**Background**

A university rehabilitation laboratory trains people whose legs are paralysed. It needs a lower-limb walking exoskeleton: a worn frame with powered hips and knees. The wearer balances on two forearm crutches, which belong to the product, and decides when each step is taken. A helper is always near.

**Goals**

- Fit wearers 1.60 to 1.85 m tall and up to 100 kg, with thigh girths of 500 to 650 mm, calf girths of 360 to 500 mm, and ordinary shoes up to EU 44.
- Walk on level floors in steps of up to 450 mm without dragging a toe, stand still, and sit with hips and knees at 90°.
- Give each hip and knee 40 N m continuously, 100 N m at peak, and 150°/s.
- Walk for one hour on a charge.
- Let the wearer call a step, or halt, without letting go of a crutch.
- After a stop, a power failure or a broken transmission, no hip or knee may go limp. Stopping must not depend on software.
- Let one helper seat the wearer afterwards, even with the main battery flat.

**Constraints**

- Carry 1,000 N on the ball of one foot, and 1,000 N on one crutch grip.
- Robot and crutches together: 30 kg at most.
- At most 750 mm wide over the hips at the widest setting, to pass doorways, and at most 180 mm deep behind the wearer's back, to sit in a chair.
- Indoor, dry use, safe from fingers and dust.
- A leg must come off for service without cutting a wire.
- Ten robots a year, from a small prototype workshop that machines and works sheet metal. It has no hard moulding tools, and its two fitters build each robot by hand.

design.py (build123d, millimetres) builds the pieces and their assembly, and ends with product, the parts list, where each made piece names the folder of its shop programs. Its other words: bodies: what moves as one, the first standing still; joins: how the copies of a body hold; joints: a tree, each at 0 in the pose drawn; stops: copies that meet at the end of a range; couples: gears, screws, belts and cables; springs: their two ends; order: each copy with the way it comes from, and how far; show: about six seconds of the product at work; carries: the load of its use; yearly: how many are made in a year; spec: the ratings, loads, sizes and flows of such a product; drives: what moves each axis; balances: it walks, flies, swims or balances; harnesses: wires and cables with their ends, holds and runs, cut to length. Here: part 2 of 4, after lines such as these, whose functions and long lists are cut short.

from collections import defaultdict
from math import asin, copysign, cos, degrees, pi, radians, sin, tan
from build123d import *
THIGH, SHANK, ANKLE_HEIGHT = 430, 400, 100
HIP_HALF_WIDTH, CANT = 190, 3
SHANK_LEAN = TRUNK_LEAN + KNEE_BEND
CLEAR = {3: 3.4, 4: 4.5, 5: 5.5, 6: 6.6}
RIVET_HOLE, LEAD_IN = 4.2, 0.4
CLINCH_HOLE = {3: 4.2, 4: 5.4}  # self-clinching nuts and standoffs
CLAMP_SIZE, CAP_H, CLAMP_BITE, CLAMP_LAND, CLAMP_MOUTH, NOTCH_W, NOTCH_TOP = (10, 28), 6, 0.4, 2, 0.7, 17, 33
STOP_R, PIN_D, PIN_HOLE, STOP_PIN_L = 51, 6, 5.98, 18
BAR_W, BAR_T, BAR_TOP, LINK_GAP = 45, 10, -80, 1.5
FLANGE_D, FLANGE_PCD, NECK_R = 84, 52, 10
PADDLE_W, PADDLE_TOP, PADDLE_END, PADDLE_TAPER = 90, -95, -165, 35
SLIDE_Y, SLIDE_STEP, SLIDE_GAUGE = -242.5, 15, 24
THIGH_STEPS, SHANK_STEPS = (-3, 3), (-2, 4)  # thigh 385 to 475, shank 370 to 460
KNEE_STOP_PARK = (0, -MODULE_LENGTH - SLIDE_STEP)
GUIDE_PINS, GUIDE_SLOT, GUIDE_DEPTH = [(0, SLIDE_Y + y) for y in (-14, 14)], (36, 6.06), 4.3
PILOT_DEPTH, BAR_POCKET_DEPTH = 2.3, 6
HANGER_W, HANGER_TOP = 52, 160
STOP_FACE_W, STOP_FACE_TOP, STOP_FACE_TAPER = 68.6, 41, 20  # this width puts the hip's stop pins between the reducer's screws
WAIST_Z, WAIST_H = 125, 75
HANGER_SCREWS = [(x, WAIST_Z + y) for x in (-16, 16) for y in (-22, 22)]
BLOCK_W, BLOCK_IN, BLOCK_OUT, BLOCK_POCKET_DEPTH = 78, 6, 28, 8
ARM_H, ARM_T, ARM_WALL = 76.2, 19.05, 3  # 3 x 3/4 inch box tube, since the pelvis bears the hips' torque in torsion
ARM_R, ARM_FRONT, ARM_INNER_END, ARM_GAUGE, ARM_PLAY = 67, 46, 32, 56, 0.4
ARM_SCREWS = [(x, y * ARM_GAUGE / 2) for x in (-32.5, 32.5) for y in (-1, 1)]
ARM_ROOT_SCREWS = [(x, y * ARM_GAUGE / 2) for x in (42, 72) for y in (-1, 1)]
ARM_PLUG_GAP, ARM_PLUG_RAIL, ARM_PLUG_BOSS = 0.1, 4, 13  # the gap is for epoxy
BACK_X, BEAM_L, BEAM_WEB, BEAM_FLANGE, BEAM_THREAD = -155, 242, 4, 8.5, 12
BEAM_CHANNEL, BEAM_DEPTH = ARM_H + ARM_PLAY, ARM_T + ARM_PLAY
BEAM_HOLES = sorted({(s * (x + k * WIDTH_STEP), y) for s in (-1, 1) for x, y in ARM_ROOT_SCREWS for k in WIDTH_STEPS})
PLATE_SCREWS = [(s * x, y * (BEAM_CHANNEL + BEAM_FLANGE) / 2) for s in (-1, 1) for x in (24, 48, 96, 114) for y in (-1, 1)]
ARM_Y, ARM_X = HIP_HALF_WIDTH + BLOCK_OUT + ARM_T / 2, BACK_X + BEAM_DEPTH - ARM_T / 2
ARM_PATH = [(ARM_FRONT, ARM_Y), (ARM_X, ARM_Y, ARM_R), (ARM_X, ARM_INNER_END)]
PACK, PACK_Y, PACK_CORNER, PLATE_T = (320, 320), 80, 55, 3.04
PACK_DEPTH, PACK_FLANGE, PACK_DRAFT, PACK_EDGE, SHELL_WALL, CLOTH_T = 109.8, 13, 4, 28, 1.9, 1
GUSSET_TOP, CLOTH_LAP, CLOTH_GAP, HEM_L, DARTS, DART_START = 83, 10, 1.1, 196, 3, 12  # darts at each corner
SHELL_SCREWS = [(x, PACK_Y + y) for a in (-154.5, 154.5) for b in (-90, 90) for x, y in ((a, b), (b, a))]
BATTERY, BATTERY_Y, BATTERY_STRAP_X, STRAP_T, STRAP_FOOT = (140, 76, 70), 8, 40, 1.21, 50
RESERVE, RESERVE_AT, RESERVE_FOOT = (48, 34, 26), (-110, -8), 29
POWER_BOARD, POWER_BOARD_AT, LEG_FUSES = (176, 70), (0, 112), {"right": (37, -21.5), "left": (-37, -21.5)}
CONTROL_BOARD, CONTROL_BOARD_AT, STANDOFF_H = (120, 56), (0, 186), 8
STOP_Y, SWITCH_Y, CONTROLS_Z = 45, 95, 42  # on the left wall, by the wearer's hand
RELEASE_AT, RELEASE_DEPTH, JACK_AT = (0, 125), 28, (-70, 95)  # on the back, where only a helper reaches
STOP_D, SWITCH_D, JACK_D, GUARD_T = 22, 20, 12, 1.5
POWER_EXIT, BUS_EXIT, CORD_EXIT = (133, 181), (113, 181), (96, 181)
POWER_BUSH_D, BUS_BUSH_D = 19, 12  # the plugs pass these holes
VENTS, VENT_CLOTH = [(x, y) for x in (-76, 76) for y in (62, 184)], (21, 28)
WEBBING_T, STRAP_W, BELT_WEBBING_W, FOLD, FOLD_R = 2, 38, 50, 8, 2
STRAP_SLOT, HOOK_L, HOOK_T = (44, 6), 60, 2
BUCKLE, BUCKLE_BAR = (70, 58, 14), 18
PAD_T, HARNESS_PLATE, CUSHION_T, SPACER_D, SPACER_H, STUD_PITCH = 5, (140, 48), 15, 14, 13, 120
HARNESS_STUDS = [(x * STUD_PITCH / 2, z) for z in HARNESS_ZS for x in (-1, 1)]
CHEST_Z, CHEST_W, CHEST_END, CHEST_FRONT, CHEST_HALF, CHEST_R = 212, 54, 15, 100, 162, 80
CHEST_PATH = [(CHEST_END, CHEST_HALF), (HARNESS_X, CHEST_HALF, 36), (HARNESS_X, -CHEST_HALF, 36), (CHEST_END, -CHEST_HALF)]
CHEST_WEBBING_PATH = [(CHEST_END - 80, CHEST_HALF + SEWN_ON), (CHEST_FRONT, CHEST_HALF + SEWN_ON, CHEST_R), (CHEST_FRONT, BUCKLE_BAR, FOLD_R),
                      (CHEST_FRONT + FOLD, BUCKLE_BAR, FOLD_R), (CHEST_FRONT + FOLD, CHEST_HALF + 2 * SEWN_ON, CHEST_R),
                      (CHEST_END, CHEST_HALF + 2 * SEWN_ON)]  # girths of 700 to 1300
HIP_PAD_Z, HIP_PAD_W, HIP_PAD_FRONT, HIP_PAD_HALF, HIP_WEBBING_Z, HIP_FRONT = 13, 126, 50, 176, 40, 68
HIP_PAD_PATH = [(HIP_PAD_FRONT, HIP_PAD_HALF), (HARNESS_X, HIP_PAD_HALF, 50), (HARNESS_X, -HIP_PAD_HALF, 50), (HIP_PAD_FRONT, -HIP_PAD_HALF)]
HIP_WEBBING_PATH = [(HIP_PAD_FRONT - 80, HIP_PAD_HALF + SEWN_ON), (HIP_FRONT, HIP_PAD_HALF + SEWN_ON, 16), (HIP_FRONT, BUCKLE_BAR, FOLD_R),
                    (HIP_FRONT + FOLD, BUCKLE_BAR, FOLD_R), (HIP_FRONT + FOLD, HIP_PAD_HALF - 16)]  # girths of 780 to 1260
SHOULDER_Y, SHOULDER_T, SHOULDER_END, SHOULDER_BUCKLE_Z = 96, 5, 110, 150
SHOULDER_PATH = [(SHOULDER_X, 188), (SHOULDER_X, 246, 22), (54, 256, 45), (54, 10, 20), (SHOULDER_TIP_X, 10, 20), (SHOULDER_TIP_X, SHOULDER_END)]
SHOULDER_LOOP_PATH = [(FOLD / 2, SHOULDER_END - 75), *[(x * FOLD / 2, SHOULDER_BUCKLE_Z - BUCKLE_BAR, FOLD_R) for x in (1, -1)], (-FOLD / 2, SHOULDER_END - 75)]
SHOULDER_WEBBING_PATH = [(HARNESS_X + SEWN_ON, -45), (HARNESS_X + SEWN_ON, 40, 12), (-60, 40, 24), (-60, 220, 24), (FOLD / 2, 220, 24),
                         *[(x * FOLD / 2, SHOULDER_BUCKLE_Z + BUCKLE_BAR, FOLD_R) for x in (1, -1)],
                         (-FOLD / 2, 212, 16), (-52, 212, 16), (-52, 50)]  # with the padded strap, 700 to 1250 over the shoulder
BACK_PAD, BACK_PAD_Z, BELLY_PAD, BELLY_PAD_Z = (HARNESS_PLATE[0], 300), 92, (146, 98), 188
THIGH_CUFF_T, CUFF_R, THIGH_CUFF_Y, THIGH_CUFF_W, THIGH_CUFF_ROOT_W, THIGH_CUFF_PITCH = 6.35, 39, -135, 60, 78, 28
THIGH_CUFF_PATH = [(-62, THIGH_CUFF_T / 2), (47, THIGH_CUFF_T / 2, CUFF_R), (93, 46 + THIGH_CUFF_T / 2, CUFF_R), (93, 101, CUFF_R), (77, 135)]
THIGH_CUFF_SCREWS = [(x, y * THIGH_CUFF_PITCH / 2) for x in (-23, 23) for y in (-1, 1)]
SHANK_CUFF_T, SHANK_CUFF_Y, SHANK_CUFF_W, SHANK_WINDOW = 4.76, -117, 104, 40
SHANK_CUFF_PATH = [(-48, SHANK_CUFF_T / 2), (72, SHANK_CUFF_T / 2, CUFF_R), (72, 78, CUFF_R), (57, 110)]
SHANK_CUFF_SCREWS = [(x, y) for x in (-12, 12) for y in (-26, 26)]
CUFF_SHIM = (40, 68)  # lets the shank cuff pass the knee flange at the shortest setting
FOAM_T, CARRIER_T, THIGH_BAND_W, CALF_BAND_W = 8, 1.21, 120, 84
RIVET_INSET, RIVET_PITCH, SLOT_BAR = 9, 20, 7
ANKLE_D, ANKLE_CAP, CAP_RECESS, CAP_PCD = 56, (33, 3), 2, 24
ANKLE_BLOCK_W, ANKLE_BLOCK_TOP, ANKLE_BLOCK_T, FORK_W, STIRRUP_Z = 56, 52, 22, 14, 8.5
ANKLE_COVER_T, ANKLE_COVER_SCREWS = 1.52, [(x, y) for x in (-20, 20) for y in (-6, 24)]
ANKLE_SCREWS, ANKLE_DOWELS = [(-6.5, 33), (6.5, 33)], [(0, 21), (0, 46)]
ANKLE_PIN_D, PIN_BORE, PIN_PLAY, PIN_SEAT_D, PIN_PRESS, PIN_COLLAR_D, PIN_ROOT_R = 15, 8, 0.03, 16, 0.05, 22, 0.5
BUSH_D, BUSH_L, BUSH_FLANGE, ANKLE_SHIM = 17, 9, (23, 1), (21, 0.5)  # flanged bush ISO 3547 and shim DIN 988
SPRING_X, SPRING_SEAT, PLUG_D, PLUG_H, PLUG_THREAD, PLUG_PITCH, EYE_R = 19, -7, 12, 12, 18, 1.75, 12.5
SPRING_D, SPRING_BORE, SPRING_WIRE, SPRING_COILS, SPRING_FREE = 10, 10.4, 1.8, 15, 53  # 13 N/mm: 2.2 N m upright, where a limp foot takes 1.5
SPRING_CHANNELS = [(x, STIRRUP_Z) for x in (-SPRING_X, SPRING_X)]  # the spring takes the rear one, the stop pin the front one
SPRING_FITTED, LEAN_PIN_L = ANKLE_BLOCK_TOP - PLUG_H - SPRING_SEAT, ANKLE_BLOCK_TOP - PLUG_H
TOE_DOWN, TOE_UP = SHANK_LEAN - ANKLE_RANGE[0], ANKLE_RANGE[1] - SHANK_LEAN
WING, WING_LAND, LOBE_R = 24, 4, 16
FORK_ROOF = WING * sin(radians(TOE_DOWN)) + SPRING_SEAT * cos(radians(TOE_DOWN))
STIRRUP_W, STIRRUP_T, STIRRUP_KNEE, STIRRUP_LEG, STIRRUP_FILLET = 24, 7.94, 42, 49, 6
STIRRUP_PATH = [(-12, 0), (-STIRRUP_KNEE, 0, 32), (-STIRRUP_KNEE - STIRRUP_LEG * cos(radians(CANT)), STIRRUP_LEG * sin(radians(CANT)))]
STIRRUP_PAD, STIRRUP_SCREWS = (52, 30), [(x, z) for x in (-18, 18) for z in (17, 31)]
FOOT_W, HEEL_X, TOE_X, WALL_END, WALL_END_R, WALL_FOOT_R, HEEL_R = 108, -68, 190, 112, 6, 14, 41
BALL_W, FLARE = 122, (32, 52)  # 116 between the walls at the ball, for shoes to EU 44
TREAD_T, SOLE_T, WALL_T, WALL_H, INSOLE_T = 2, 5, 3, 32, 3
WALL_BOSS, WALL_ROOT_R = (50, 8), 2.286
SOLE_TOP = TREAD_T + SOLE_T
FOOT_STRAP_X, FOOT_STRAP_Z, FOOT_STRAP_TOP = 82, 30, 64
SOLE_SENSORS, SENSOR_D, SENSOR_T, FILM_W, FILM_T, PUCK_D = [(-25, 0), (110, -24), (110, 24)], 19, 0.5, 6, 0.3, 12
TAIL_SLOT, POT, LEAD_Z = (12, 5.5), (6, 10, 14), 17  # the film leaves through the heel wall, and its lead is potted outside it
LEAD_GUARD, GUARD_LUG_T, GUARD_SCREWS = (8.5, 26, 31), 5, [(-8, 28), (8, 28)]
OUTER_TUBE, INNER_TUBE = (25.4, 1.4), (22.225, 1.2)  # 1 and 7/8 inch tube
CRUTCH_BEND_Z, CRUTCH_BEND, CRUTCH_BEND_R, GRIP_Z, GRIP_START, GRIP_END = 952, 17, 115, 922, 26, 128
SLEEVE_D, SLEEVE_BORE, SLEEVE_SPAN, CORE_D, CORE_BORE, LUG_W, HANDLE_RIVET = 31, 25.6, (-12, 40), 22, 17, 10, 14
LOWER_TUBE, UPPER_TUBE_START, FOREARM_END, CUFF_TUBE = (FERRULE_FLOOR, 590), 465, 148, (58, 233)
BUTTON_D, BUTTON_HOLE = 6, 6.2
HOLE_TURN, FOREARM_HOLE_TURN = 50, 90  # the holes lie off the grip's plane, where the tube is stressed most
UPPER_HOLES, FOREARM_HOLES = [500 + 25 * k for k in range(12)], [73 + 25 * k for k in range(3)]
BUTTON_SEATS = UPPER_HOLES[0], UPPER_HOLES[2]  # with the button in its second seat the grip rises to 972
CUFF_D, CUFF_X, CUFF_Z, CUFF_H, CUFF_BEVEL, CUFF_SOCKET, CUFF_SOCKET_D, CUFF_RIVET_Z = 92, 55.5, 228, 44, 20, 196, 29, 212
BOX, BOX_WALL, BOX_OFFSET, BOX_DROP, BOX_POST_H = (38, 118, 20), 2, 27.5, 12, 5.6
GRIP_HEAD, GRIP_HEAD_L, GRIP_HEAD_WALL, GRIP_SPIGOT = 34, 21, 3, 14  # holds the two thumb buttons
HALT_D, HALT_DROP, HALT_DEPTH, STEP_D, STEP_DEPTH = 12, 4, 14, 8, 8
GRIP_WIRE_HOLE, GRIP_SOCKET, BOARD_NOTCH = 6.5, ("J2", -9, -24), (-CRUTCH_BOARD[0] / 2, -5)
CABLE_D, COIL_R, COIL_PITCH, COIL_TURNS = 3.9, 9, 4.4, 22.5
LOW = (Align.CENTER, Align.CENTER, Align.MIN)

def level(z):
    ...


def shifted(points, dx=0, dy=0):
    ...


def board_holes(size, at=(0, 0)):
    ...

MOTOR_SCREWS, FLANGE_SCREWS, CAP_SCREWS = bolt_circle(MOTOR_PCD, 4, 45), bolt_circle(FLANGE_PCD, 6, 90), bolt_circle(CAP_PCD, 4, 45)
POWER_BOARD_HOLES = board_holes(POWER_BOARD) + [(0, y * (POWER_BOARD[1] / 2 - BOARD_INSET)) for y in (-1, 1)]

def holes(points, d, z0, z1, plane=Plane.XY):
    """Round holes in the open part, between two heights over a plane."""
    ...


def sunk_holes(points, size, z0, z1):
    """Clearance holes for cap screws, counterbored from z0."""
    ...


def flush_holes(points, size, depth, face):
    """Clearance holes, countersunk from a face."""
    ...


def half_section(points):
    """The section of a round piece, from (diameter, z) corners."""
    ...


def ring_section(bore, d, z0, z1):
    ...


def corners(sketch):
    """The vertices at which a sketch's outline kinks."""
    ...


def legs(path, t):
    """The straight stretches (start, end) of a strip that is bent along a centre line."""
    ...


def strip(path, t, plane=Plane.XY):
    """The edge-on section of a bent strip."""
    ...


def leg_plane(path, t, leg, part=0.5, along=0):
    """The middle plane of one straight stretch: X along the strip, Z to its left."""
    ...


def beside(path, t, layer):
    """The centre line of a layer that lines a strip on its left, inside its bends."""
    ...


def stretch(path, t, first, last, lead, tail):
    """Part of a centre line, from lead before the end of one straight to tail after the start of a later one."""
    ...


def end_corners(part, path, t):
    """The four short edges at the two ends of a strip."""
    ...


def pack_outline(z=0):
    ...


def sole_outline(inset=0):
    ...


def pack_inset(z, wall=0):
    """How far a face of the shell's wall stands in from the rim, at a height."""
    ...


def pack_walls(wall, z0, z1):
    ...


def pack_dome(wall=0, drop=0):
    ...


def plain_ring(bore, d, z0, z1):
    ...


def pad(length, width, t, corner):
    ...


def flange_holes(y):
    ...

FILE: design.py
def guide_slot(steps):
    with BuildSketch() as slot, Locations((0, SLIDE_Y + SLIDE_STEP * sum(steps) / 2)):
        SlotOverall(GUIDE_SLOT[0] + SLIDE_STEP * (steps[1] - steps[0]), GUIDE_SLOT[1], rotation=90)
    return slot.sketch


def slide_holes(steps):
    return [(x * SLIDE_GAUGE / 2, SLIDE_Y + (k - 1.5) * SLIDE_STEP) for x in (-1, 1) for k in range(steps[0], steps[1] + 3)]


THIGH_CUFF_THREADS = sorted({(x, THIGH_CUFF_Y + y - k * THIGH_CUFF_PITCH) for x, y in THIGH_CUFF_SCREWS for k in (0, 1)})  # lower for a short thigh


def paddle_pocket():
    with BuildSketch() as pocket, Locations((0, THIGH_CUFF_Y - 3)):
        RectangleRounded(34, 70, 8)
        with Locations((0, 7)), GridLocations(69, 0, 2, 1):
            SlotOverall(60, 13, rotation=90)
    return pocket.sketch


def make_thigh_bar():
    edge = [(BAR_W / 2, -THIGH), (BAR_W / 2, PADDLE_END - PADDLE_TAPER), (PADDLE_W / 2, PADDLE_END), (PADDLE_W / 2, PADDLE_TOP)]
    with BuildPart() as bar:
        with BuildSketch(level(-BAR_T)) as outline:
            Polygon(*edge, *[(-x, y) for x, y in edge[::-1]], align=None)
            with Locations((0, -THIGH)):
                Circle(FLANGE_D / 2)
            fillet(corners(outline.sketch_local), NECK_R)
        extrude(amount=BAR_T)
        extrude(guide_slot(THIGH_STEPS), -GUIDE_DEPTH, mode=Mode.SUBTRACT)
        extrude(paddle_pocket(), -BAR_POCKET_DEPTH, mode=Mode.SUBTRACT)
        holes(slide_holes(THIGH_STEPS), CLEAR[6], -BAR_T, 0)
        holes(THIGH_CUFF_THREADS, 5, -BAR_T, 0)
        holes([KNEE_STOP_PARK], 6, -BAR_T, 0)
        flange_holes(-THIGH)
    return bar.part


def make_shank_bar():
    edge = [(ANKLE_D / 2, -SHANK), (BAR_W / 2, 60 - SHANK), (BAR_W / 2, BAR_TOP)]
    with BuildPart() as bar:
        with BuildSketch(level(-BAR_T)) as outline:
            Polygon(*edge, *[(-x, y) for x, y in edge[::-1]], align=None)
            fillet(outline.vertices().group_by(Axis.Y)[-1], NECK_R)
            with Locations((0, -SHANK)):
                Circle(ANKLE_D / 2)
        extrude(amount=BAR_T)
        extrude(guide_slot(SHANK_STEPS), -GUIDE_DEPTH, mode=Mode.SUBTRACT)
        holes(slide_holes(SHANK_STEPS), CLEAR[6], -BAR_T, 0)
        holes(shifted(SHANK_CUFF_SCREWS, dy=SHANK_CUFF_Y), 5, -BAR_T, 0)
        holes([(0, -SHANK)], BUSH_D, -BAR_T, 0)
        holes([(0, -SHANK)], ANKLE_CAP[0] + 0.5, -BAR_T, CAP_RECESS - BAR_T)
        holes(shifted(CAP_SCREWS, dy=-SHANK), 3, -BAR_T, 0)
        holes(shifted(ANKLE_DOWELS, dy=-SHANK), PIN_HOLE, -BAR_T, 0)
        sunk_holes(shifted(ANKLE_SCREWS, dy=-SHANK), 5, -BAR_T, 0)
    return bar.part


def hanger_pocket():
    with BuildSketch() as pocket, Locations((0, WAIST_Z + 2)):
        RectangleRounded(36, 26, 8)
    return pocket.sketch


def make_hip_hanger():
    edge = [(STOP_FACE_W / 2, 0), (STOP_FACE_W / 2, STOP_FACE_TOP), (HANGER_W / 2, STOP_FACE_TOP + STOP_FACE_TAPER), (HANGER_W / 2, HANGER_TOP)]
    with BuildPart() as hanger:
        with BuildSketch(level(-BAR_T)) as outline:
            Polygon(*edge, *[(-x, y) for x, y in edge[::-1]], align=None)
            Circle(FLANGE_D / 2)
            fillet(corners(outline.sketch_local), NECK_R)
        extrude(amount=BAR_T)
        extrude(hanger_pocket(), -BAR_POCKET_DEPTH, mode=Mode.SUBTRACT)
        sunk_holes(HANGER_SCREWS, 6, -BAR_T, 0)
        flange_holes(0)
    return hanger.part


# ======== Pelvis and pack

HANGER_SEAT = Plane(Rot(CANT, 0, 0) * Pos(0, 0, BAR_T))
ARM_SIDE = Plane((0, ARM_Y, 0), (1, 0, 0), (0, -1, 0))  # the middle planes of the arm's two straights, with Z toward the wearer
ARM_BACK = Plane((ARM_X, 0, 0), (0, 1, 0), (1, 0, 0))
CHANNEL_W = HANGER_W + 0.1


def block_pocket():
    with BuildSketch(level(BLOCK_OUT)) as pocket, Locations((0, WAIST_Z)):
        RectangleRounded(70, 28, 8)
    return pocket.sketch


def make_hip_block():
    """A wedge between waist arm and hanger: its channel gives the leg its cant."""
    with BuildPart() as block:
        with BuildSketch(level(BLOCK_IN)), Locations((0, WAIST_Z)):
            RectangleRounded(BLOCK_W, WAIST_H, 3)
        extrude(amount=BLOCK_OUT - BLOCK_IN)
        with BuildSketch(HANGER_SEAT), Locations((0, WAIST_Z)):
            Rectangle(CHANNEL_W, 2 * WAIST_H)
        extrude(amount=-BLOCK_OUT, mode=Mode.SUBTRACT)
        extrude(block_pocket(), -BLOCK_POCKET_DEPTH, mode=Mode.SUBTRACT)
        holes(HANGER_SCREWS, 6, 0, BLOCK_OUT, HANGER_SEAT)
        holes(shifted(ARM_SCREWS, dy=WAIST_Z), CLEAR[6], BLOCK_IN, BLOCK_OUT)
    return block.part


def make_waist_arm():
    """A closed section: 100 N m gives 14 MPa of shear in its wall, and winds the pelvis up by 1.5 to 2 degrees from hip to hip."""
    hollow = [(x, y, *[r + ARM_WALL for r in bend]) for x, y, *bend in ARM_PATH]
    with BuildPart() as arm:
        extrude(strip(ARM_PATH, ARM_T), ARM_H / 2, both=True)
        extrude(strip(hollow, ARM_T - 2 * ARM_WALL), ARM_H / 2 - ARM_WALL, both=True, mode=Mode.SUBTRACT)
        holes(ARM_SCREWS, CLEAR[6], 0, ARM_T, ARM_SIDE)
        holes(ARM_ROOT_SCREWS, CLEAR[6], 0, ARM_T, ARM_BACK)
    return arm.part


ARM_PLUG_W, ARM_PLUG_T = (size - 2 * (ARM_WALL + ARM_PLUG_GAP) for size in (ARM_H, ARM_T))
FRONT_PLUG_THREADS, REAR_PLUG_THREADS = shifted(ARM_SCREWS, dx=ARM_FRONT), shifted(ARM_ROOT_SCREWS, dx=-ARM_INNER_END)


def arm_plug(threads):
    """Shuts one end of a waist arm, props its two wide walls, and holds the threads of the four screws there."""
    length = max(threads)[0] + ARM_PLUG_BOSS / 2
    with BuildPart() as plug:
        with BuildSketch() as outline:
            Rectangle(length, ARM_PLUG_W, align=(Align.MIN, Align.CENTER))
            with Locations((ARM_PLUG_RAIL, 0)):
                Rectangle(length, ARM_PLUG_W - 2 * ARM_PLUG_RAIL, align=(Align.MIN, Align.CENTER), mode=Mode.SUBTRACT)
            for x, y in threads:
                start = 0 if x == min(threads)[0] else x - ARM_PLUG_BOSS / 2
                with Locations((start, copysign(ARM_PLUG_W / 2, y))):
                    Rectangle(x + ARM_PLUG_BOSS / 2 - start, (ARM_PLUG_W - ARM_GAUGE + ARM_PLUG_BOSS) / 2, align=(Align.MIN, Align.MAX if y > 0 else Align.MIN))
            fillet([v for v in corners(outline.sketch_local) if abs(v.Y) < ARM_PLUG_W / 2 - 1], 4.5)
        extrude(amount=ARM_PLUG_T / 2, both=True)
        holes(threads, 6, -ARM_T, ARM_T)
    return plug.part


def make_front_arm_plug():
    return arm_plug(FRONT_PLUG_THREADS)


def make_rear_arm_plug():
    return arm_plug(REAR_PLUG_THREADS)


def make_pelvis_beam():
    """A channel that the back plate closes to a box; the waist arms slide in it."""
    with BuildPart() as beam:
        with BuildSketch():
            RectangleRounded(BEAM_L, BEAM_CHANNEL + 2 * BEAM_FLANGE, 3)
            with GridLocations(72, BEAM_CHANNEL + 2 * BEAM_FLANGE + 8, 3, 2):  # the flanges are thinned between their screws
                SlotOverall(36, 18, mode=Mode.SUBTRACT)
        extrude(amount=BEAM_DEPTH + BEAM_WEB)
        with BuildSketch():
            Rectangle(BEAM_L, BEAM_CHANNEL)
        extrude(amount=BEAM_DEPTH, mode=Mode.SUBTRACT)
        holes(BEAM_HOLES, CLEAR[6], BEAM_DEPTH, BEAM_DEPTH + BEAM_WEB)
        holes(PLATE_SCREWS, 4.2, 0, BEAM_THREAD + 3)
        holes(PLATE_SCREWS, 5, 0, BEAM_THREAD)
    return beam.part


BATTERY_SCREWS = [(x * BATTERY_STRAP_X, BATTERY_Y + y * STRAP_FOOT) for x in (-1, 1) for y in (-1, 1)]
BATTERY_SCREWS += shifted([(0, -RESERVE_FOOT), (0, RESERVE_FOOT)], *RESERVE_AT)
STANDOFFS = shifted(POWER_BOARD_HOLES, *POWER_BOARD_AT) + board_holes(CONTROL_BOARD, CONTROL_BOARD_AT)
# The outer face of the shell's left wall, and of its back
PACK_WALL = Plane(Pos(PACK_FLANGE - PACK[0] / 2, 0, PLATE_T) * Rot(0, PACK_DRAFT - 90, 0))
PANEL_HOLES = {"Stop button": (PACK_WALL, (CONTROLS_Z, STOP_Y), STOP_D), "Power switch": (PACK_WALL, (CONTROLS_Z, SWITCH_Y), SWITCH_D),
               "Release switch": (level(PACK_DEPTH), RELEASE_AT, STOP_D), "Charge socket": (level(PACK_DEPTH), JACK_AT, JACK_D)}


def make_back_plate():
    with BuildPart() as plate:
        extrude(pack_outline(), PLATE_T)
        holes(shifted(PLATE_SCREWS, dy=WAIST_Z), CLEAR[5], 0, PLATE_T)
        holes(BATTERY_SCREWS, CLINCH_HOLE[4], 0, PLATE_T)
        holes(HARNESS_STUDS, CLEAR[4], 0, PLATE_T)
        with BuildSketch(), Locations(*VENTS), GridLocations(7, 0, 3, 1):  # for air and the beeper
            SlotOverall(20, 3, rotation=90)
        extrude(amount=PLATE_T, mode=Mode.SUBTRACT)
        holes(SHELL_SCREWS + STANDOFFS, CLINCH_HOLE[3], 0, PLATE_T)
        for (x, y), d in ((POWER_EXIT, POWER_BUSH_D), (BUS_EXIT, BUS_BUSH_D), (CORD_EXIT, BUS_BUSH_D)):
            holes([(-x, y), (x, y)], d, 0, PLATE_T)
    return plate.part


def make_vent_cloth():
    """Filters the air of one group of vents; it is glued down round its rim."""
    return pad(*VENT_CLOTH, CLOTH_T, 2)


def make_pack_shell():
    with BuildPart() as shell:
        add(pack_dome())
        extrude(pack_outline(PLATE_T), SHELL_WALL)
        add(pack_dome(SHELL_WALL, 1), mode=Mode.SUBTRACT)
        holes(SHELL_SCREWS, CLEAR[3], PLATE_T, PLATE_T + SHELL_WALL)
        for face, at, d in PANEL_HOLES.values():
            holes([at], d, -2 * SHELL_WALL, SHELL_WALL, face)
    return shell.part


FLANGE_TOP = PLATE_T + SHELL_WALL


def make_pack_gusset():
    """The cover's band round the shell's walls. Its ends meet underneath, and its hems are turned out under the shell's washers."""
    foot, middle = FLANGE_TOP + 3 * CLOTH_T, lambda z: (PACK[0] / 2 - pack_inset(z, -CLOTH_T / 2), z)
    hem = [middle(foot + 2), (*middle(FLANGE_TOP + CLOTH_T / 2), CLOTH_T), (PACK[0] / 2, FLANGE_TOP + CLOTH_T / 2)]
    with BuildPart() as tab:
        extrude(strip(hem, CLOTH_T, Plane.XZ), HEM_L / 2, both=True)
    with BuildPart() as cloth:
        add(pack_walls(-CLOTH_T, foot, GUSSET_TOP))
        add(pack_walls(0, foot, GUSSET_TOP), mode=Mode.SUBTRACT)
        with Locations((0, PACK_Y)):
            with PolarLocations(0, 4):
                add(tab.part)
            Box(CLOTH_GAP, PACK[1], PACK_DEPTH, align=(Align.CENTER, Align.MAX, Align.MIN), mode=Mode.SUBTRACT)
        holes(SHELL_SCREWS, CLEAR[3], FLANGE_TOP, foot)
        for face, at, d in PANEL_HOLES.values():
            holes([at], d, -CLOTH_T, 2 * CLOTH_T, face)
    return cloth.part


PANEL_HEM = GUSSET_TOP - CLOTH_LAP
PANEL_CORNER = PACK_CORNER - PACK_FLANGE + CLOTH_T
PANEL_CORNERS = [Pos(0, PACK_Y) * Rot(0, 0, 90 * k) * Pos(*[size / 2 - pack_inset(PANEL_HEM, -CLOTH_T) - PANEL_CORNER for size in PACK]) for k in range(4)]
DART_LINES = [corner * Rot(0, 0, 90 * (k + 0.5) / DARTS) for corner in PANEL_CORNERS for k in range(DARTS)]


def panel_creases(layer):
    reach = (PANEL_CORNER + layer / cos(radians(PACK_DRAFT))) / cos(radians(45 / DARTS))
    return [(dart * Pos(reach, 0)).position for dart in DART_LINES]


def panel_face(layer):
    """One face of the cover's back panel, which bends one way only between its darts."""
    with BuildPart() as block:
        with BuildSketch(level(PANEL_HEM)):
            Polygon(*panel_creases(layer), align=None)
        extrude(amount=PACK_DEPTH + layer - PANEL_HEM, taper=PACK_DRAFT)
        fillet(block.edges().group_by(Axis.Z)[-1], PACK_EDGE + layer)
    return block.part


def make_pack_cloth():
    """The cover's back panel. It is darted at the corners and lap-sewn onto the gusset; a tongue runs on over the gusset's ends."""
    underside = Plane((0, PACK_Y - PACK[1] / 2 + pack_inset(PANEL_HEM, -CLOTH_T), PANEL_HEM), (1, 0, 0), (0, -1, tan(radians(PACK_DRAFT))))
    with BuildPart() as cloth:
        add(panel_face(CLOTH_T))
        add(panel_face(0), mode=Mode.SUBTRACT)
        for darts, z in ((DART_LINES, GUSSET_TOP - CLOTH_T), (DART_LINES[::DARTS], PANEL_HEM)):  # one dart of each corner runs out through the lap
            with Locations(*darts), Locations((DART_START, 0, z)):
                Box(PACK_CORNER, CLOTH_GAP, PACK_DEPTH, align=(Align.MIN, Align.CENTER, Align.MIN), mode=Mode.SUBTRACT)
        with BuildSketch(level(PACK_DEPTH)), Locations(*PANEL_CORNERS):
            SlotArc(Edge.make_circle(DART_START, start_angle=45 / DARTS, end_angle=90 - 45 / DARTS), CLOTH_GAP)
        extrude(amount=CLOTH_T, mode=Mode.SUBTRACT)
        for layer in (0, CLOTH_T):
            creases = [p + (0, 0, PANEL_HEM + CLOTH_LAP / 2) for k, p in enumerate(panel_creases(layer - 0.3)) if k % DARTS]
            fillet([min(cloth.edges(), key=lambda edge: (edge.center() - p).length) for p in creases], CLOTH_T + layer)
        with BuildSketch(underside), Locations((0, CLOTH_LAP / 2)):
            Rectangle(2 * CLOTH_LAP + 4, PANEL_HEM - FLANGE_TOP, align=(Align.CENTER, Align.MAX))
        extrude(amount=CLOTH_T)
        for face, at, d in PANEL_HOLES.values():
            holes([at], d, -CLOTH_T, 2 * CLOTH_T, face)
    return cloth.part


def hat_path(size, foot):
    half = [(foot + 7, STRAP_T / 2), (size[1] / 2 + 1, STRAP_T / 2, 1.5), (size[1] / 2 + 1, size[2] + STRAP_T / 2, 1.5)]
    return half + [(-p[0], *p[1:]) for p in half[::-1]]


BATTERY_STRAP_PATH, RESERVE_STRAP_PATH = hat_path(BATTERY, STRAP_FOOT), hat_path(RESERVE, RESERVE_FOOT)


def hat_strap(path, foot):
    with BuildPart() as strap:
        extrude(strip(path, STRAP_T), 10, both=True)
        fillet(end_corners(strap, path, STRAP_T), 3)
        holes([(-foot, 0), (foot, 0)], CLEAR[4], -STRAP_T, 0, Plane.XZ)
    return strap.part


def make_battery_strap():
    return hat_strap(BATTERY_STRAP_PATH, STRAP_FOOT)


def make_reserve_strap():
    return hat_strap(RESERVE_STRAP_PATH, RESERVE_FOOT)


def make_reserve_battery():
    with BuildPart() as battery:
        Box(*RESERVE, align=LOW)
        fillet(battery.edges().filter_by(Axis.X), 3)
    return battery.part


def make_battery():
    with BuildPart() as battery:
        Box(*BATTERY, align=LOW)
        fillet(battery.edges().filter_by(Axis.X), 5)
        with BuildSketch(level(BATTERY[2])):  # this rib stands between the straps
            RectangleRounded(2 * BATTERY_STRAP_X - 20.4, 50, 3)
        extrude(amount=1.5)
        with BuildSketch(Plane.YZ.offset(BATTERY[0] / 2)), Locations((20, BATTERY[2] / 2)):  # XT90 socket
            Rectangle(21.5, 10.5)
            with GridLocations(10.9, 0, 2, 1):
                Circle(2.9, mode=Mode.SUBTRACT)
        extrude(amount=-10, mode=Mode.SUBTRACT)
    return battery.part


def turned(*points):
    with BuildPart() as body:
        revolve(half_section(points), Axis.Z)
    return body.part


def make_stop_button():  # IEC 60947-5-5, 22 mm panel hole
    return turned((0, -32), (20, -32), (20, -12), (STOP_D, -12), (STOP_D, 0), (29, 0), (29, 5), (18, 5), (18, 11), (36, 12), (36, 17), (26, 20), (0, 21))


def make_stop_guard():  # stands higher than the mushroom, so that only a hand presses it
    return turned((STOP_D + 0.3, 0), (54, 0), (58, 26), (54, 26), (50, GUARD_T), (STOP_D + 0.3, GUARD_T))


def make_release_switch():  # 22 mm panel hole
    """It lies flush, and turns only with the helper's key."""
    with BuildPart() as switch:
        add(turned((0, -RELEASE_DEPTH), (20, -RELEASE_DEPTH), (20, -12), (STOP_D, -12), (STOP_D, 0), (27, 0), (25, 2.5), (14, 2.5), (14, 2), (0, 2)))
        Box(1.8, 7.5, 20, mode=Mode.SUBTRACT)
    return switch.part


def make_power_switch():
    return turned((0, -20), (18, -20), (18, -10), (SWITCH_D, -10), (SWITCH_D, 0), (24, 0), (23, 2), (17, 2), (16, 4), (0, 4))


def make_charge_socket():  # barrel 5.5 x 2.1
    return turned((0, -16), (10, -16), (10, -10), (JACK_D, -10), (JACK_D, 0), (15, 0), (14, 2), (5.6, 2), (5.6, -8), (2.1, -8), (2.1, 0), (0, 0))


def cable_bush(hole, bore):
    """A split rubber strain relief: it goes round the laid cable, and is pushed into the panel, which shuts it on the jacket."""
    bore -= CLAMP_BITE
    with BuildPart() as bush:
        add(turned((bore, -3), (hole, -3), (hole + 3, -1.5), (hole + 3, 0), (hole, 0), (hole, PLATE_T), (hole + 1.5, PLATE_T), (hole - 1, 5), (bore, 5)))
        Box(hole, 0.2, 12, align=(Align.MIN, Align.CENTER, Align.CENTER), mode=Mode.SUBTRACT)
    return bush.part


# ======== Harness and cuffs

def band(path, t, width, corner):
    with BuildPart() as length:
        extrude(strip(path, t), width / 2, both=True)
        fillet(end_corners(length, path, t), corner)
    return length.part


def webbing(path, width):
    return band(path, WEBBING_T, width, 3)


def make_chest_belt():
    with BuildPart() as belt:
        add(band(CHEST_PATH, PAD_T, CHEST_W, 8))
        holes(shifted(HARNESS_STUDS[4:], dy=-CHEST_Z), CLEAR[4], BACK_X, 0, Plane.YZ)
    return belt.part


def make_hip_belt():
    with BuildPart() as belt:
        add(band(HIP_PAD_PATH, PAD_T, HIP_PAD_W, 20))
        holes(shifted(HARNESS_STUDS[:4], dy=-HIP_PAD_Z), CLEAR[4], BACK_X, 0, Plane.YZ)
    return belt.part


def make_chest_webbing():
    return webbing(CHEST_WEBBING_PATH, BELT_WEBBING_W)


def make_hip_webbing():
    return webbing(HIP_WEBBING_PATH, BELT_WEBBING_W)


def make_shoulder_strap():
    return band(SHOULDER_PATH, SHOULDER_T, BELT_WEBBING_W, 8)


def make_shoulder_loop():
    return webbing(SHOULDER_LOOP_PATH, BELT_WEBBING_W)


def make_shoulder_webbing():
    return webbing(SHOULDER_WEBBING_PATH, BELT_WEBBING_W)


PLATE_STUDS = [(x * STUD_PITCH / 2, 0) for x in (-1, 1)]


def make_harness_plate():
    """A belt passes behind it and pulls on its whole face; the studs' heads lie flush, under the cushion."""
    with BuildPart() as plate:
        add(pad(*HARNESS_PLATE, PLATE_T, 10))
        holes(PLATE_STUDS, 4, 0, PLATE_T)
    return plate.part


def make_back_cushion():
    return pad(*HARNESS_PLATE, CUSHION_T, 10)


def make_harness_spacer():
    return plain_ring(CLEAR[4], SPACER_D, 0, SPACER_H)


def make_back_pad():
    return pad(*BACK_PAD, PAD_T, 10)


def make_belly_pad():
    with BuildPart() as belly:
        add(pad(*BELLY_PAD, PAD_T, 22))
        with BuildSketch(), Locations((0, CHEST_Z - BELLY_PAD_Z)):  # room for the buckle
            RectangleRounded(BUCKLE[0] + 2, BUCKLE[1] + 2, 3)
        extrude(amount=PAD_T, mode=Mode.SUBTRACT)
    return belly.part


def make_belt_buckle():
    length, width, height = BUCKLE
    with BuildPart() as buckle:
        with BuildSketch():
            RectangleRounded(length, width, 3)
            with GridLocations(0, width, 1, 2):  # finger notches
                SlotOverall(20, 10, mode=Mode.SUBTRACT)
            with GridLocations(2 * BUCKLE_BAR, 0, 2, 1):
                Rectangle(2 * FOLD_R + WEBBING_T, BELT_WEBBING_W + 1, mode=Mode.SUBTRACT)
        extrude(amount=height / 2, both=True)
        with BuildSketch(Plane.XZ), GridLocations(length, FOLD, 2, 2):  # a ladder lock at each end pinches the webbing
            Rectangle(length - 2 * BUCKLE_BAR, WEBBING_T - 0.3)
        extrude(amount=(BELT_WEBBING_W + 1) / 2, both=True, mode=Mode.SUBTRACT)
    return buckle.part


def pair(pitch):
    return [(0, -pitch / 2), (0, pitch / 2)]


def strap_rivets(path):
    return shifted(pair(RIVET_PITCH), dx=path[0][0] + RIVET_INSET)


KNOB_PLANE = leg_plane(THIGH_CUFF_PATH, THIGH_CUFF_T, 1)


def cuff_face(t):
    return Plane((0, t, 0), (1, 0, 0), (0, 1, 0))

def cuff_band(path, t, width, screws):
    with BuildPart() as hook:
        extrude(strip(path, t), width / 2, both=True)
        flush_holes(screws, 5, t, cuff_face(t))
        holes(strap_rivets(path), RIVET_HOLE, -t, 0, cuff_face(t))
        with BuildSketch(leg_plane(path, t, -1, 1, -SLOT_BAR - STRAP_SLOT[1] / 2)):
            SlotOverall(*STRAP_SLOT, rotation=90)
        extrude(amount=t, both=True, mode=Mode.SUBTRACT)
    return hook.part


def make_thigh_cuff():
    """Widest at the root, where the hip's torque bends it most; it narrows along the slanting leg."""
    t, (a, b) = THIGH_CUFF_T, legs(THIGH_CUFF_PATH, THIGH_CUFF_T)[1]
    root, tip, half = THIGH_CUFF_ROOT_W / 2, THIGH_CUFF_W / 2, (b - a).length / 2
    with BuildPart() as cuff:
        add(cuff_band(THIGH_CUFF_PATH, t, THIGH_CUFF_ROOT_W, THIGH_CUFF_SCREWS))
        with BuildSketch(KNOB_PLANE):
            Polygon((-half, root), (half, tip), (4 * root, tip), (4 * root, root), align=None)
            mirror(about=Plane.XZ)
        extrude(amount=4 * root, both=True, mode=Mode.SUBTRACT)
        fillet(end_corners(cuff, THIGH_CUFF_PATH, t), 6)
        holes([(0, 0)], 6, -t, t, KNOB_PLANE)
    return cuff.part


def make_shank_cuff():
    with BuildPart() as cuff:
        add(cuff_band(SHANK_CUFF_PATH, SHANK_CUFF_T, SHANK_CUFF_W, SHANK_CUFF_SCREWS))
        fillet(end_corners(cuff, SHANK_CUFF_PATH, SHANK_CUFF_T), 6)
        with BuildSketch(Plane.XZ), Locations((BAR_W / 2 + 1, 0)):
            RectangleRounded(80, SHANK_WINDOW, 6, align=(Align.MIN, Align.CENTER))
        extrude(amount=-50, mode=Mode.SUBTRACT)
        with BuildSketch(Plane.YZ), Locations((50, 0)):
            RectangleRounded(36, SHANK_WINDOW, 6)
        extrude(amount=80, mode=Mode.SUBTRACT)
    return cuff.part


def make_cuff_shim():
    with BuildPart() as shim:
        add(pad(*CUFF_SHIM, PLATE_T, 5))
        holes(SHANK_CUFF_SCREWS, CLEAR[5], 0, PLATE_T)
    return shim.part


CARRIER_PATH = beside(stretch(THIGH_CUFF_PATH, THIGH_CUFF_T, 1, 3, 30, 10), THIGH_CUFF_T, CARRIER_T)
THIGH_PAD_PATH = beside(CARRIER_PATH, CARRIER_T, FOAM_T)
SHIN_PAD_PATH = beside(stretch(SHANK_CUFF_PATH, SHANK_CUFF_T, 0, 2, 10, 26), SHANK_CUFF_T, FOAM_T)
SHIN_PAD_W = (SHANK_CUFF_W - SHANK_WINDOW) / 2


def make_pad_carrier():
    """Backs the thigh pad, which comes off with it for washing; its stud's head lies flush, under the foam."""
    with BuildPart() as carrier:
        add(band(CARRIER_PATH, CARRIER_T, THIGH_CUFF_W - 20, 5))
        holes([(0, 0)], 5, 0, THIGH_CUFF_T, KNOB_PLANE)
    return carrier.part


def make_thigh_pad():
    return band(THIGH_PAD_PATH, FOAM_T, THIGH_CUFF_W, 5)


def make_shin_pad():
    return band(SHIN_PAD_PATH, FOAM_T, SHIN_PAD_W, 5)


def strap_path(cuff_path, t, rear, inner, r):
    """A leg strap's centre line: from the tip of its tail, in through the slot at the cuff's inner end, round the back of the leg, to the rivets."""
    slot, lap, over = leg_plane(cuff_path, t, -1, 1, -SLOT_BAR - WEBBING_T / 2 - 0.5), t + WEBBING_T / 2, WEBBING_T + HOOK_T
    outside, inside = (slot.from_local_coords((0, 0, k * (t / 2 + 0.8 * WEBBING_T))) for k in (-1, 1))
    onward = lambda p, y: (p.X + (y - p.Y) * slot.x_dir.X / slot.x_dir.Y, y, 10)
    return [(rear - over, lap + 18), (rear - over, inner + over, r + over), onward(outside, inner + over), (outside.X, outside.Y, FOLD_R),
            (inside.X, inside.Y, FOLD_R), onward(inside, inner), (rear, inner, r), (rear, lap, 16), (cuff_path[0][0] + 2 * RIVET_INSET + 2, lap)]


def longer_tail(path):
    """The tail runs on round the strap's last corner, as far as the cuff."""
    (tip, _), (rear, lap, r), over = path[0], path[-2], WEBBING_T + HOOK_T
    return [(rear + r + 5, lap - over), (tip, lap - over, r + over), *path[1:]]


THIGH_STRAP_PATH = strap_path(THIGH_CUFF_PATH, THIGH_CUFF_T, -88, 144, 54)  # girths of 450 to 720
CALF_STRAP_PATH = longer_tail(strap_path(SHANK_CUFF_PATH, SHANK_CUFF_T, -72, 119, 32))  # girths of 320 to 560
CALF_HOOK_PATH = beside(stretch(CALF_STRAP_PATH, WEBBING_T, 0, 2, 4, 28)[::-1], WEBBING_T, HOOK_T)  # 180 long: 45 or more close at any girth


def leg_strap(path, cuff_path, t):
    with BuildPart() as strap:
        add(webbing(path, STRAP_W))
        holes(strap_rivets(cuff_path), RIVET_HOLE, 0, WEBBING_T, cuff_face(t))
    return strap.part


def make_thigh_strap():
    return leg_strap(THIGH_STRAP_PATH, THIGH_CUFF_PATH, THIGH_CUFF_T)


def make_calf_strap():
    return leg_strap(CALF_STRAP_PATH, SHANK_CUFF_PATH, SHANK_CUFF_T)


THIGH_BAND_PATH = beside(stretch(THIGH_STRAP_PATH, WEBBING_T, 5, 7, 26, 38), WEBBING_T, FOAM_T)
CALF_BAND_PATH = beside(stretch(CALF_STRAP_PATH, WEBBING_T, 6, 8, 22, 33), WEBBING_T, FOAM_T)


def leg_band(path, width, cuff_path, t):
    """The padding of a leg strap; the rivets' heads lie sunk in it."""
    with BuildPart() as foam:
        add(band(path, FOAM_T, width, 12))
        holes(strap_rivets(cuff_path), 13, WEBBING_T, WEBBING_T + FOAM_T, cuff_face(t))
    return foam.part


def make_thigh_band():
    return leg_band(THIGH_BAND_PATH, THIGH_BAND_W, THIGH_CUFF_PATH, THIGH_CUFF_T)


def make_calf_band():
    return leg_band(CALF_BAND_PATH, CALF_BAND_W, SHANK_CUFF_PATH, SHANK_CUFF_T)


KNOB_OUTSIDE = [(40, 16), (42, 15), (42, 0)]
KNOB_INSIDE = [(35, 16), (34, 15.5), (34, 8)]


def make_pad_knob():
    """Draws the pad carrier against its cuff."""
    return turned((5, 0), *KNOB_OUTSIDE[::-1], *KNOB_INSIDE, (5, KNOB_INSIDE[-1][1]))


# ======== Ankle and foot

def fork_room():
    with BuildSketch() as room:
        with Locations((0, FORK_ROOF)):
            Rectangle(ANKLE_BLOCK_W + 16, 42, align=(Align.CENTER, Align.MAX))
        Circle(EYE_R + 1)
    return room.sketch


def ankle_outline():
    with BuildSketch() as outline:
        with Locations((0, ANKLE_BLOCK_TOP)):
            Rectangle(ANKLE_BLOCK_W, ANKLE_BLOCK_TOP + 24, align=(Align.CENTER, Align.MAX))
        chamfer(outline.vertices().group_by(Axis.Y)[0], 15)
        fillet(outline.vertices(), 3)
    return outline.sketch


def make_ankle_block():
    with BuildPart() as block:
        extrude(ankle_outline(), ANKLE_BLOCK_T)
        extrude(fork_room(), FORK_W, mode=Mode.SUBTRACT)
        holes([(0, 0)], BUSH_D, 0, ANKLE_BLOCK_T)
        holes(ANKLE_SCREWS, 5, 0, ANKLE_BLOCK_T)
        holes(ANKLE_DOWELS, PIN_D + 0.02, 0, ANKLE_BLOCK_T)
        holes(ANKLE_COVER_SCREWS, 3, STIRRUP_Z, ANKLE_BLOCK_T)
        holes(SPRING_CHANNELS, SPRING_BORE, -ANKLE_BLOCK_TOP, 0, Plane.XZ)
        holes(SPRING_CHANNELS, PLUG_D, -ANKLE_BLOCK_TOP, PLUG_THREAD - ANKLE_BLOCK_TOP, Plane.XZ)
    return block.part


def make_ankle_cover():
    """Keeps grit out of the outer bush."""
    with BuildPart() as cover:
        extrude(ankle_outline(), ANKLE_COVER_T)
        holes(ANKLE_COVER_SCREWS, CLEAR[3], 0, ANKLE_COVER_T)
    return cover.part


CAP_OUTSIDE = [(ANKLE_CAP[0] - 1, ANKLE_CAP[1]), (ANKLE_CAP[0], ANKLE_CAP[1] - 0.5), (ANKLE_CAP[0], 0)]


def make_ankle_cap():
    """Keeps grit out of the inner bush."""
    with BuildPart() as cap:
        revolve(half_section([(0, 0), *CAP_OUTSIDE[::-1], (0, ANKLE_CAP[1])]), Axis.Z)
        flush_holes(CAP_SCREWS, 3, ANKLE_CAP[1], level(ANKLE_CAP[1]))
    return cap.part


JOURNAL_D, SEAT_D = ANKLE_PIN_D - PIN_PLAY, PIN_SEAT_D + PIN_PRESS
PIN_ENDS, PIN_COLLAR, SEAT_END = (CAP_RECESS - BAR_T + 0.3, ANKLE_BLOCK_T - 0.3), (BUSH_FLANGE[1] + 0.1, STIRRUP_Z - STIRRUP_T / 2), STIRRUP_Z + STIRRUP_T / 2
PIN_OUTER_END = [(JOURNAL_D - 1, PIN_ENDS[1]), (JOURNAL_D, PIN_ENDS[1] - 0.5), (JOURNAL_D, SEAT_END), (SEAT_D, SEAT_END - 0.6), (SEAT_D, PIN_COLLAR[1]),
                 (PIN_COLLAR_D, PIN_COLLAR[1])]
PIN_INNER_END = [(JOURNAL_D - 1, PIN_ENDS[0]), (JOURNAL_D, PIN_ENDS[0] + 0.5), (JOURNAL_D, PIN_COLLAR[0]), (PIN_COLLAR_D, PIN_COLLAR[0])]


def make_ankle_pin():
    """Pressed into the stirrup up to its collar. It turns in bar and block, 21 mm apart: 1000 N on the ball gives 49 MPa in the outer bush."""
    with BuildPart() as pin:
        revolve(half_section([(PIN_BORE, PIN_ENDS[0]), *PIN_INNER_END, *PIN_OUTER_END[::-1], (PIN_BORE, PIN_ENDS[1])]), Axis.Z)
        rounds = pin.edges().filter_by(GeomType.CIRCLE).filter_by_position(Axis.Z, PIN_COLLAR[0] - 0.1, PIN_COLLAR[1] + 0.1)
        fillet(rounds.sort_by(SortBy.RADIUS)[:2], PIN_ROOT_R)
    return pin.part


def make_ankle_bush():
    (rim, lip), d = BUSH_FLANGE, BUSH_D + 0.04
    return turned((ANKLE_PIN_D, lip - 0.6), (ANKLE_PIN_D + 1.2, lip), (rim, lip), (rim, 0), (d, 0), (d, lip - BUSH_L + 0.6), (d - 0.5, lip - BUSH_L),
                  (ANKLE_PIN_D, lip - BUSH_L))


def make_ankle_spring():
    return plain_ring(SPRING_D - 2 * SPRING_WIRE, SPRING_D, 0, SPRING_FITTED)


# On the stirrup's lower leg, with its origin at floor height
STIRRUP_FOOT = Pos(0, -STIRRUP_KNEE, 0) * Rot(-CANT, 0, 0) * Pos(0, STIRRUP_KNEE - ANKLE_HEIGHT, 0)


def make_right_stirrup():
    """Its front lobe rolls on the end of the stop pin. Its rear wing bears the spring, and lands flat on the fork's roof with the toe down."""
    land = (-WING - WING_LAND * cos(radians(TOE_DOWN)), SPRING_SEAT - WING_LAND * sin(radians(TOE_DOWN)))
    lobe = [(SPRING_X + LOBE_R * sin(radians(a)), LOBE_R * (cos(radians(a)) - 1)) for a in (32, 0, -32)]
    with BuildPart() as stirrup:
        with BuildSketch(Plane.XY.rotated((0, 0, -SHANK_LEAN))) as head:
            with BuildLine():
                Polyline(lobe[-1], (0, SPRING_SEAT), (-WING, SPRING_SEAT), land, (land[0], -14), (-6, -32), (10, -30), (lobe[0][0], -13), lobe[0])
                ThreePointArc(*lobe)
            make_face()
            Circle(EYE_R)
            fillet([v for v in corners(head.sketch_local) if Vector(v).length < EYE_R + 1], 1.5)
            with Locations(Rot(0, 0, SHANK_LEAN) * Pos(0, STIRRUP_PATH[0][0])):
                Rectangle(STIRRUP_W, STIRRUP_KNEE - 16, align=(Align.CENTER, Align.MAX))
            fillet([v for v in corners(head.sketch_local) if -28 < v.Y < -18], STIRRUP_FILLET)
        extrude(amount=STIRRUP_T / 2, both=True)
        extrude(strip(STIRRUP_PATH, STIRRUP_T, Plane.YZ), STIRRUP_W / 2, both=True)
        with BuildSketch(Plane(STIRRUP_FOOT * Pos(0, ANKLE_HEIGHT - STIRRUP_KNEE - STIRRUP_LEG))) as tee:
            RectangleRounded(*STIRRUP_PAD, 5, align=(Align.CENTER, Align.MIN))
            Rectangle(STIRRUP_W, STIRRUP_PAD[1] + 2 * STIRRUP_FILLET, align=(Align.CENTER, Align.MIN))
            fillet([v for v in corners(tee.sketch_local) if v.Y < STIRRUP_PAD[1] + 1], STIRRUP_FILLET)
        extrude(amount=STIRRUP_T / 2, both=True)
        with Locations(level(-STIRRUP_T / 2).reverse()):
            CounterSinkHole(PIN_SEAT_D / 2, PIN_SEAT_D / 2 + PIN_ROOT_R, STIRRUP_T, 90)
        flush_holes(STIRRUP_SCREWS, 5, STIRRUP_T, Plane(STIRRUP_FOOT).offset(STIRRUP_T / 2))
    return stirrup.part


def make_left_stirrup():
    with BuildPart() as stirrup:
        mirror(make_right_stirrup(), Plane.YZ)
    return stirrup.part


def shoe_room():
    """What is milled away above the sole: all but the wall, with a boss for the stirrup on each side."""
    boss = WALL_BOSS[1] + (BALL_W - FOOT_W) / 2
    with BuildSketch(level(SOLE_TOP)) as room:
        add(sole_outline(WALL_T))
        with PolarLocations(BALL_W / 2, 2, 90):
            Trapezoid(WALL_BOSS[0] + 2 * boss / tan(radians(18)), boss, 18, rotation=90, align=(Align.CENTER, Align.MIN), mode=Mode.SUBTRACT)
        fillet(corners(room.sketch_local), 10)
        with Locations((WALL_END + WALL_FOOT_R, 0)):
            Rectangle(TOE_X - WALL_END, BALL_W + 24, align=(Align.MIN, Align.CENTER))
        fillet([v for v in corners(room.sketch_local) if abs(v.Y) > BALL_W / 2], 10)
        fillet(corners(room.sketch_local), 1)
    return room.sketch


def foot_strap_slot():
    with BuildSketch(Plane.XZ) as slot, Locations((FOOT_STRAP_X, FOOT_STRAP_Z)):
        RectangleRounded(*STRAP_SLOT, 2.8)
    return slot.sketch


def tail_slot():
    with BuildSketch(Plane.YZ.offset(HEEL_X)) as slot, Locations((0, SOLE_TOP)):
        RectangleRounded(*TAIL_SLOT, 2.5, align=(Align.CENTER, Align.MIN))
    return slot.sketch


def wall_end():
    """What is cut from the wall's front end, so that it runs out into the toe without a notch."""
    top, reach = SOLE_TOP + WALL_H, 2 * WALL_FOOT_R
    with BuildSketch(Plane.XZ) as cut:
        Polygon((WALL_END, SOLE_TOP), (WALL_END + reach, SOLE_TOP), (WALL_END + reach, top + 10), (WALL_END - reach / 2, top + 10),
                (WALL_END - reach / 2, top), (WALL_END, top), align=None)
        for z, r in ((SOLE_TOP, WALL_FOOT_R), (top, WALL_END_R)):
            fillet(cut.vertices().sort_by_distance((WALL_END, z))[0], r)
        fillet(corners(cut.sketch_local), 4.5)
    return cut.sketch


def make_sole_plate():
    """Sole and heel wall in one piece."""
    with BuildPart() as plate:
        extrude(sole_outline().moved(Pos(0, 0, TREAD_T)), SOLE_T + WALL_H)
        with BuildPart(mode=Mode.SUBTRACT) as room:
            extrude(shoe_room(), WALL_H, dir=(0, 0, 1))
            fillet(room.edges().group_by(Axis.Z)[0], WALL_ROOT_R)
        extrude(wall_end(), FOOT_W, both=True, mode=Mode.SUBTRACT)
        extrude(foot_strap_slot(), FOOT_W, both=True, mode=Mode.SUBTRACT)
        extrude(tail_slot(), WALL_T + WALL_ROOT_R + 1, mode=Mode.SUBTRACT)
        holes(STIRRUP_SCREWS, 5, -FOOT_W, FOOT_W, Plane.XZ)
        holes(GUARD_SCREWS, 3, HEEL_X, HEEL_X + WALL_T, Plane.YZ)
    return plate.part


def make_tread():
    with BuildPart() as tread:
        extrude(sole_outline(), TREAD_T)
    return tread.part


def make_insole():
    with BuildPart() as insole:
        with BuildSketch() as outline:
            add(sole_outline(16))
            with Locations((HEEL_X + WALL_T + WALL_ROOT_R, 0)):  # a tongue covers the film's tail
                Rectangle(16, 16, align=(Align.MIN, Align.CENTER))
            fillet(corners(outline.sketch_local), 2)
        extrude(amount=INSOLE_T)
        holes(SOLE_SENSORS, PUCK_D + 1, 0, INSOLE_T)
    return insole.part


def make_sensor_puck():
    """Stuck on a sensor's live spot, it stands proud of the insole, so that the shoe treads on it first."""
    with BuildPart() as puck:
        Cylinder(PUCK_D / 2, INSOLE_T, align=LOW)
    return puck.part


def make_lead_guard():
    """Covers the pot of the sole's lead behind the heel wall, and squeezes the lead in a groove; it leaves by either side."""
    depth, width, height = LEAD_GUARD
    wall, foot = Plane.YZ.offset(HEEL_X), SOLE_TOP - 2.5
    with BuildPart() as guard:
        for reach, top in ((GUARD_LUG_T, height), (depth, POT[2] + 5)):
            with BuildSketch(wall), Locations((0, foot)):
                RectangleRounded(width, top, 3, align=(Align.CENTER, Align.MIN))
            extrude(amount=-reach)
        fillet(guard.edges().group_by(Axis.X)[0], 1.5)
        with BuildSketch(wall), Locations((0, SOLE_TOP + POT[2] / 2)):
            Rectangle(POT[1] + 0.6, POT[2] + 0.6)
        extrude(amount=-POT[0] - 0.3, mode=Mode.SUBTRACT)
        with BuildSketch(Plane.XZ), Locations((HEEL_X, LEAD_Z)):
            SlotOverall(POT[0] + CABLE_D, CABLE_D - CLAMP_BITE)
        extrude(amount=width, both=True, mode=Mode.SUBTRACT)
        holes(GUARD_SCREWS, CLEAR[3], -depth, 0, wall)
    return guard.part


def foot_strap_path():
    """From the loop that is sewn round one wall, over the foot, out through the other wall, and back over the top."""
    inside, fold_z = BALL_W / 2 - WALL_T - WEBBING_T / 2, FOOT_STRAP_Z + STRAP_SLOT[1] / 2 - WEBBING_T
    outside = inside + FOLD
    rise, crown, top = SOLE_TOP + WALL_H + 5, HOOK_L / 2 + 7, FOOT_STRAP_TOP
    lap, tail = top - WEBBING_T - 0.1, top + WEBBING_T + HOOK_T
    return [(-crown + 10, lap), (crown - 2, lap, 8), (inside, rise, 4), (inside, fold_z, FOLD_R), (outside, fold_z, FOLD_R), (outside, rise, 4), (crown, top, 10),
            (-crown, top, 8), (-inside, rise, 4), (-inside, fold_z, FOLD_R), (-outside, fold_z, FOLD_R), (-outside, rise, 4), (-crown - 3, tail, 12),
            (crown + 2, tail, 14), (outside + 4, rise + 2, 8), (outside + 4, SOLE_TOP + 3)]


FOOT_STRAP_PATH = foot_strap_path()


def make_foot_strap():
    return webbing(FOOT_STRAP_PATH, STRAP_W)


def make_sole_sensor():
    ball, spread = SOLE_SENSORS[-1]
    with BuildPart() as film:
        with BuildSketch(), Locations((ball, 0)):
            Rectangle(ball - HEEL_X, FILM_W, align=(Align.MAX, Align.CENTER))
            Rectangle(FILM_W, 2 * spread)
        extrude(amount=FILM_T)
        with BuildSketch(), Locations(*SOLE_SENSORS):
            Circle(SENSOR_D / 2)
        extrude(amount=SENSOR_T)
        with Locations((HEEL_X, 0, 0)):
            Box(*POT, align=(Align.MAX, Align.CENTER, Align.MIN))
    return film.part


# ======== Crutch

FOREARM = Pos(0, 0, CRUTCH_BEND_Z) * Rot(0, -CRUTCH_BEND, 0)
BOX_SEAT = Pos(0, 0, CRUTCH_BEND_Z) * Rot(0, -CRUTCH_BEND / 2, 0) * Plane((-BOX_OFFSET, 0, -BOX_DROP), (0, -1, 0), (-1, 0, 0)).location
HANDLE = Plane((0, 0, GRIP_Z), (0, 0, -1), (1, 0, 0)).location  # Z along the grip, X down the tube
LUG_FACE = Plane(HANDLE.inverse() * BOX_SEAT)
LOCK_PLANE, FOREARM_LOCK_PLANE = (Plane.YZ.rotated((0, 0, turn)) for turn in (HOLE_TURN, FOREARM_HOLE_TURN))
CORE_END = GRIP_END - 3
HALT_SEAT = Plane((HALT_DROP, 0, CORE_END + GRIP_HEAD_L))
STEP_SEAT = Plane((-GRIP_HEAD / 2, 0, CORE_END + GRIP_HEAD_L / 2), (0, 0, 1), (-1, 0, 0))


def crutch_tube(stock, span, lock_holes, lock_plane, rivet=None):
    with BuildPart() as tube:
        revolve(ring_section(stock[0] - 2 * stock[1], stock[0], *span), Axis.Z)
        holes([(0, z) for z in lock_holes], BUTTON_HOLE, -stock[0], stock[0], lock_plane)
        if rivet:
            holes([(0, rivet)], RIVET_HOLE, -stock[0], stock[0], Plane.YZ)
    return tube.part


def make_lower_tube():
    return crutch_tube(INNER_TUBE, LOWER_TUBE, BUTTON_SEATS, LOCK_PLANE)


def make_upper_tube():
    """One bent tube runs through the handle and on up the forearm; 1000 N on the grip gives about 160 MPa at its top hole."""
    d, wall = OUTER_TUBE
    with BuildPart() as tube:
        with BuildLine():
            FilletPolyline((0, 0, UPPER_TUBE_START), FOREARM.position, (FOREARM * Pos(0, 0, FOREARM_END)).position, radius=CRUTCH_BEND_R)
        with BuildSketch(level(UPPER_TUBE_START)):
            Circle(d / 2)
            Circle(d / 2 - wall, mode=Mode.SUBTRACT)
        sweep()
        holes([(0, z) for z in UPPER_HOLES], BUTTON_HOLE, -d, d, LOCK_PLANE)
        holes([(0, z) for z in FOREARM_HOLES], BUTTON_HOLE, -d, d, Plane(FOREARM * FOREARM_LOCK_PLANE.location))
        holes([(0, GRIP_Z - HANDLE_RIVET)], RIVET_HOLE, -d, d, Plane.XZ)
        holes([(0, GRIP_Z)], GRIP_WIRE_HOLE, -d, d, Plane.YZ)
    return tube.part


def make_cuff_tube():
    return crutch_tube(INNER_TUBE, CUFF_TUBE, FOREARM_HOLES[1:2], FOREARM_LOCK_PLANE, CUFF_RIVET_Z)


COLLAR_OUTSIDE = [(28, 10), (30, 9), (30, -12)]
COLLAR_INSIDE = [(OUTER_TUBE[0] + 0.8, 10), (OUTER_TUBE[0] + 0.1, 9.5), (OUTER_TUBE[0] + 0.1, 0), (INNER_TUBE[0] + 0.15, 0), (INNER_TUBE[0] + 0.15, -12)]


def make_tube_collar():
    return turned(*COLLAR_OUTSIDE[::-1], *COLLAR_INSIDE)


def make_spring_button():
    """Two studs on a hairpin spring."""
    inside = INNER_TUBE[0] / 2 - INNER_TUBE[1] - 0.9
    with BuildPart() as button:
        extrude(strip([(-inside, 5), (-inside, -28, 6), (inside, -28, 6), (inside, 5)], 0.5, Plane.XZ), 3.5, both=True)
        with BuildSketch(Plane.YZ.offset(inside)):
            Circle(BUTTON_D / 2)
        extrude(amount=OUTER_TUBE[0] / 2 + 1.5 - inside)
        fillet(button.edges().group_by(Axis.X)[-1], 1.4)
        mirror(about=Plane.YZ)
    return button.part


def handle_plan():
    """The handle seen along the tube, before its core is turned."""
    with BuildSketch(Plane.YZ) as plan:
        Circle(SLEEVE_D / 2)
        Rectangle(CORE_D + 1, GRIP_END, align=(Align.CENTER, Align.MIN))
        Rectangle(LUG_W, BOX_OFFSET, align=(Align.CENTER, Align.MAX))
        fillet([v for v in corners(plan.sketch_local) if Vector(v).length < SLEEVE_D / 2 + 1], 8.5)
    return plan.sketch
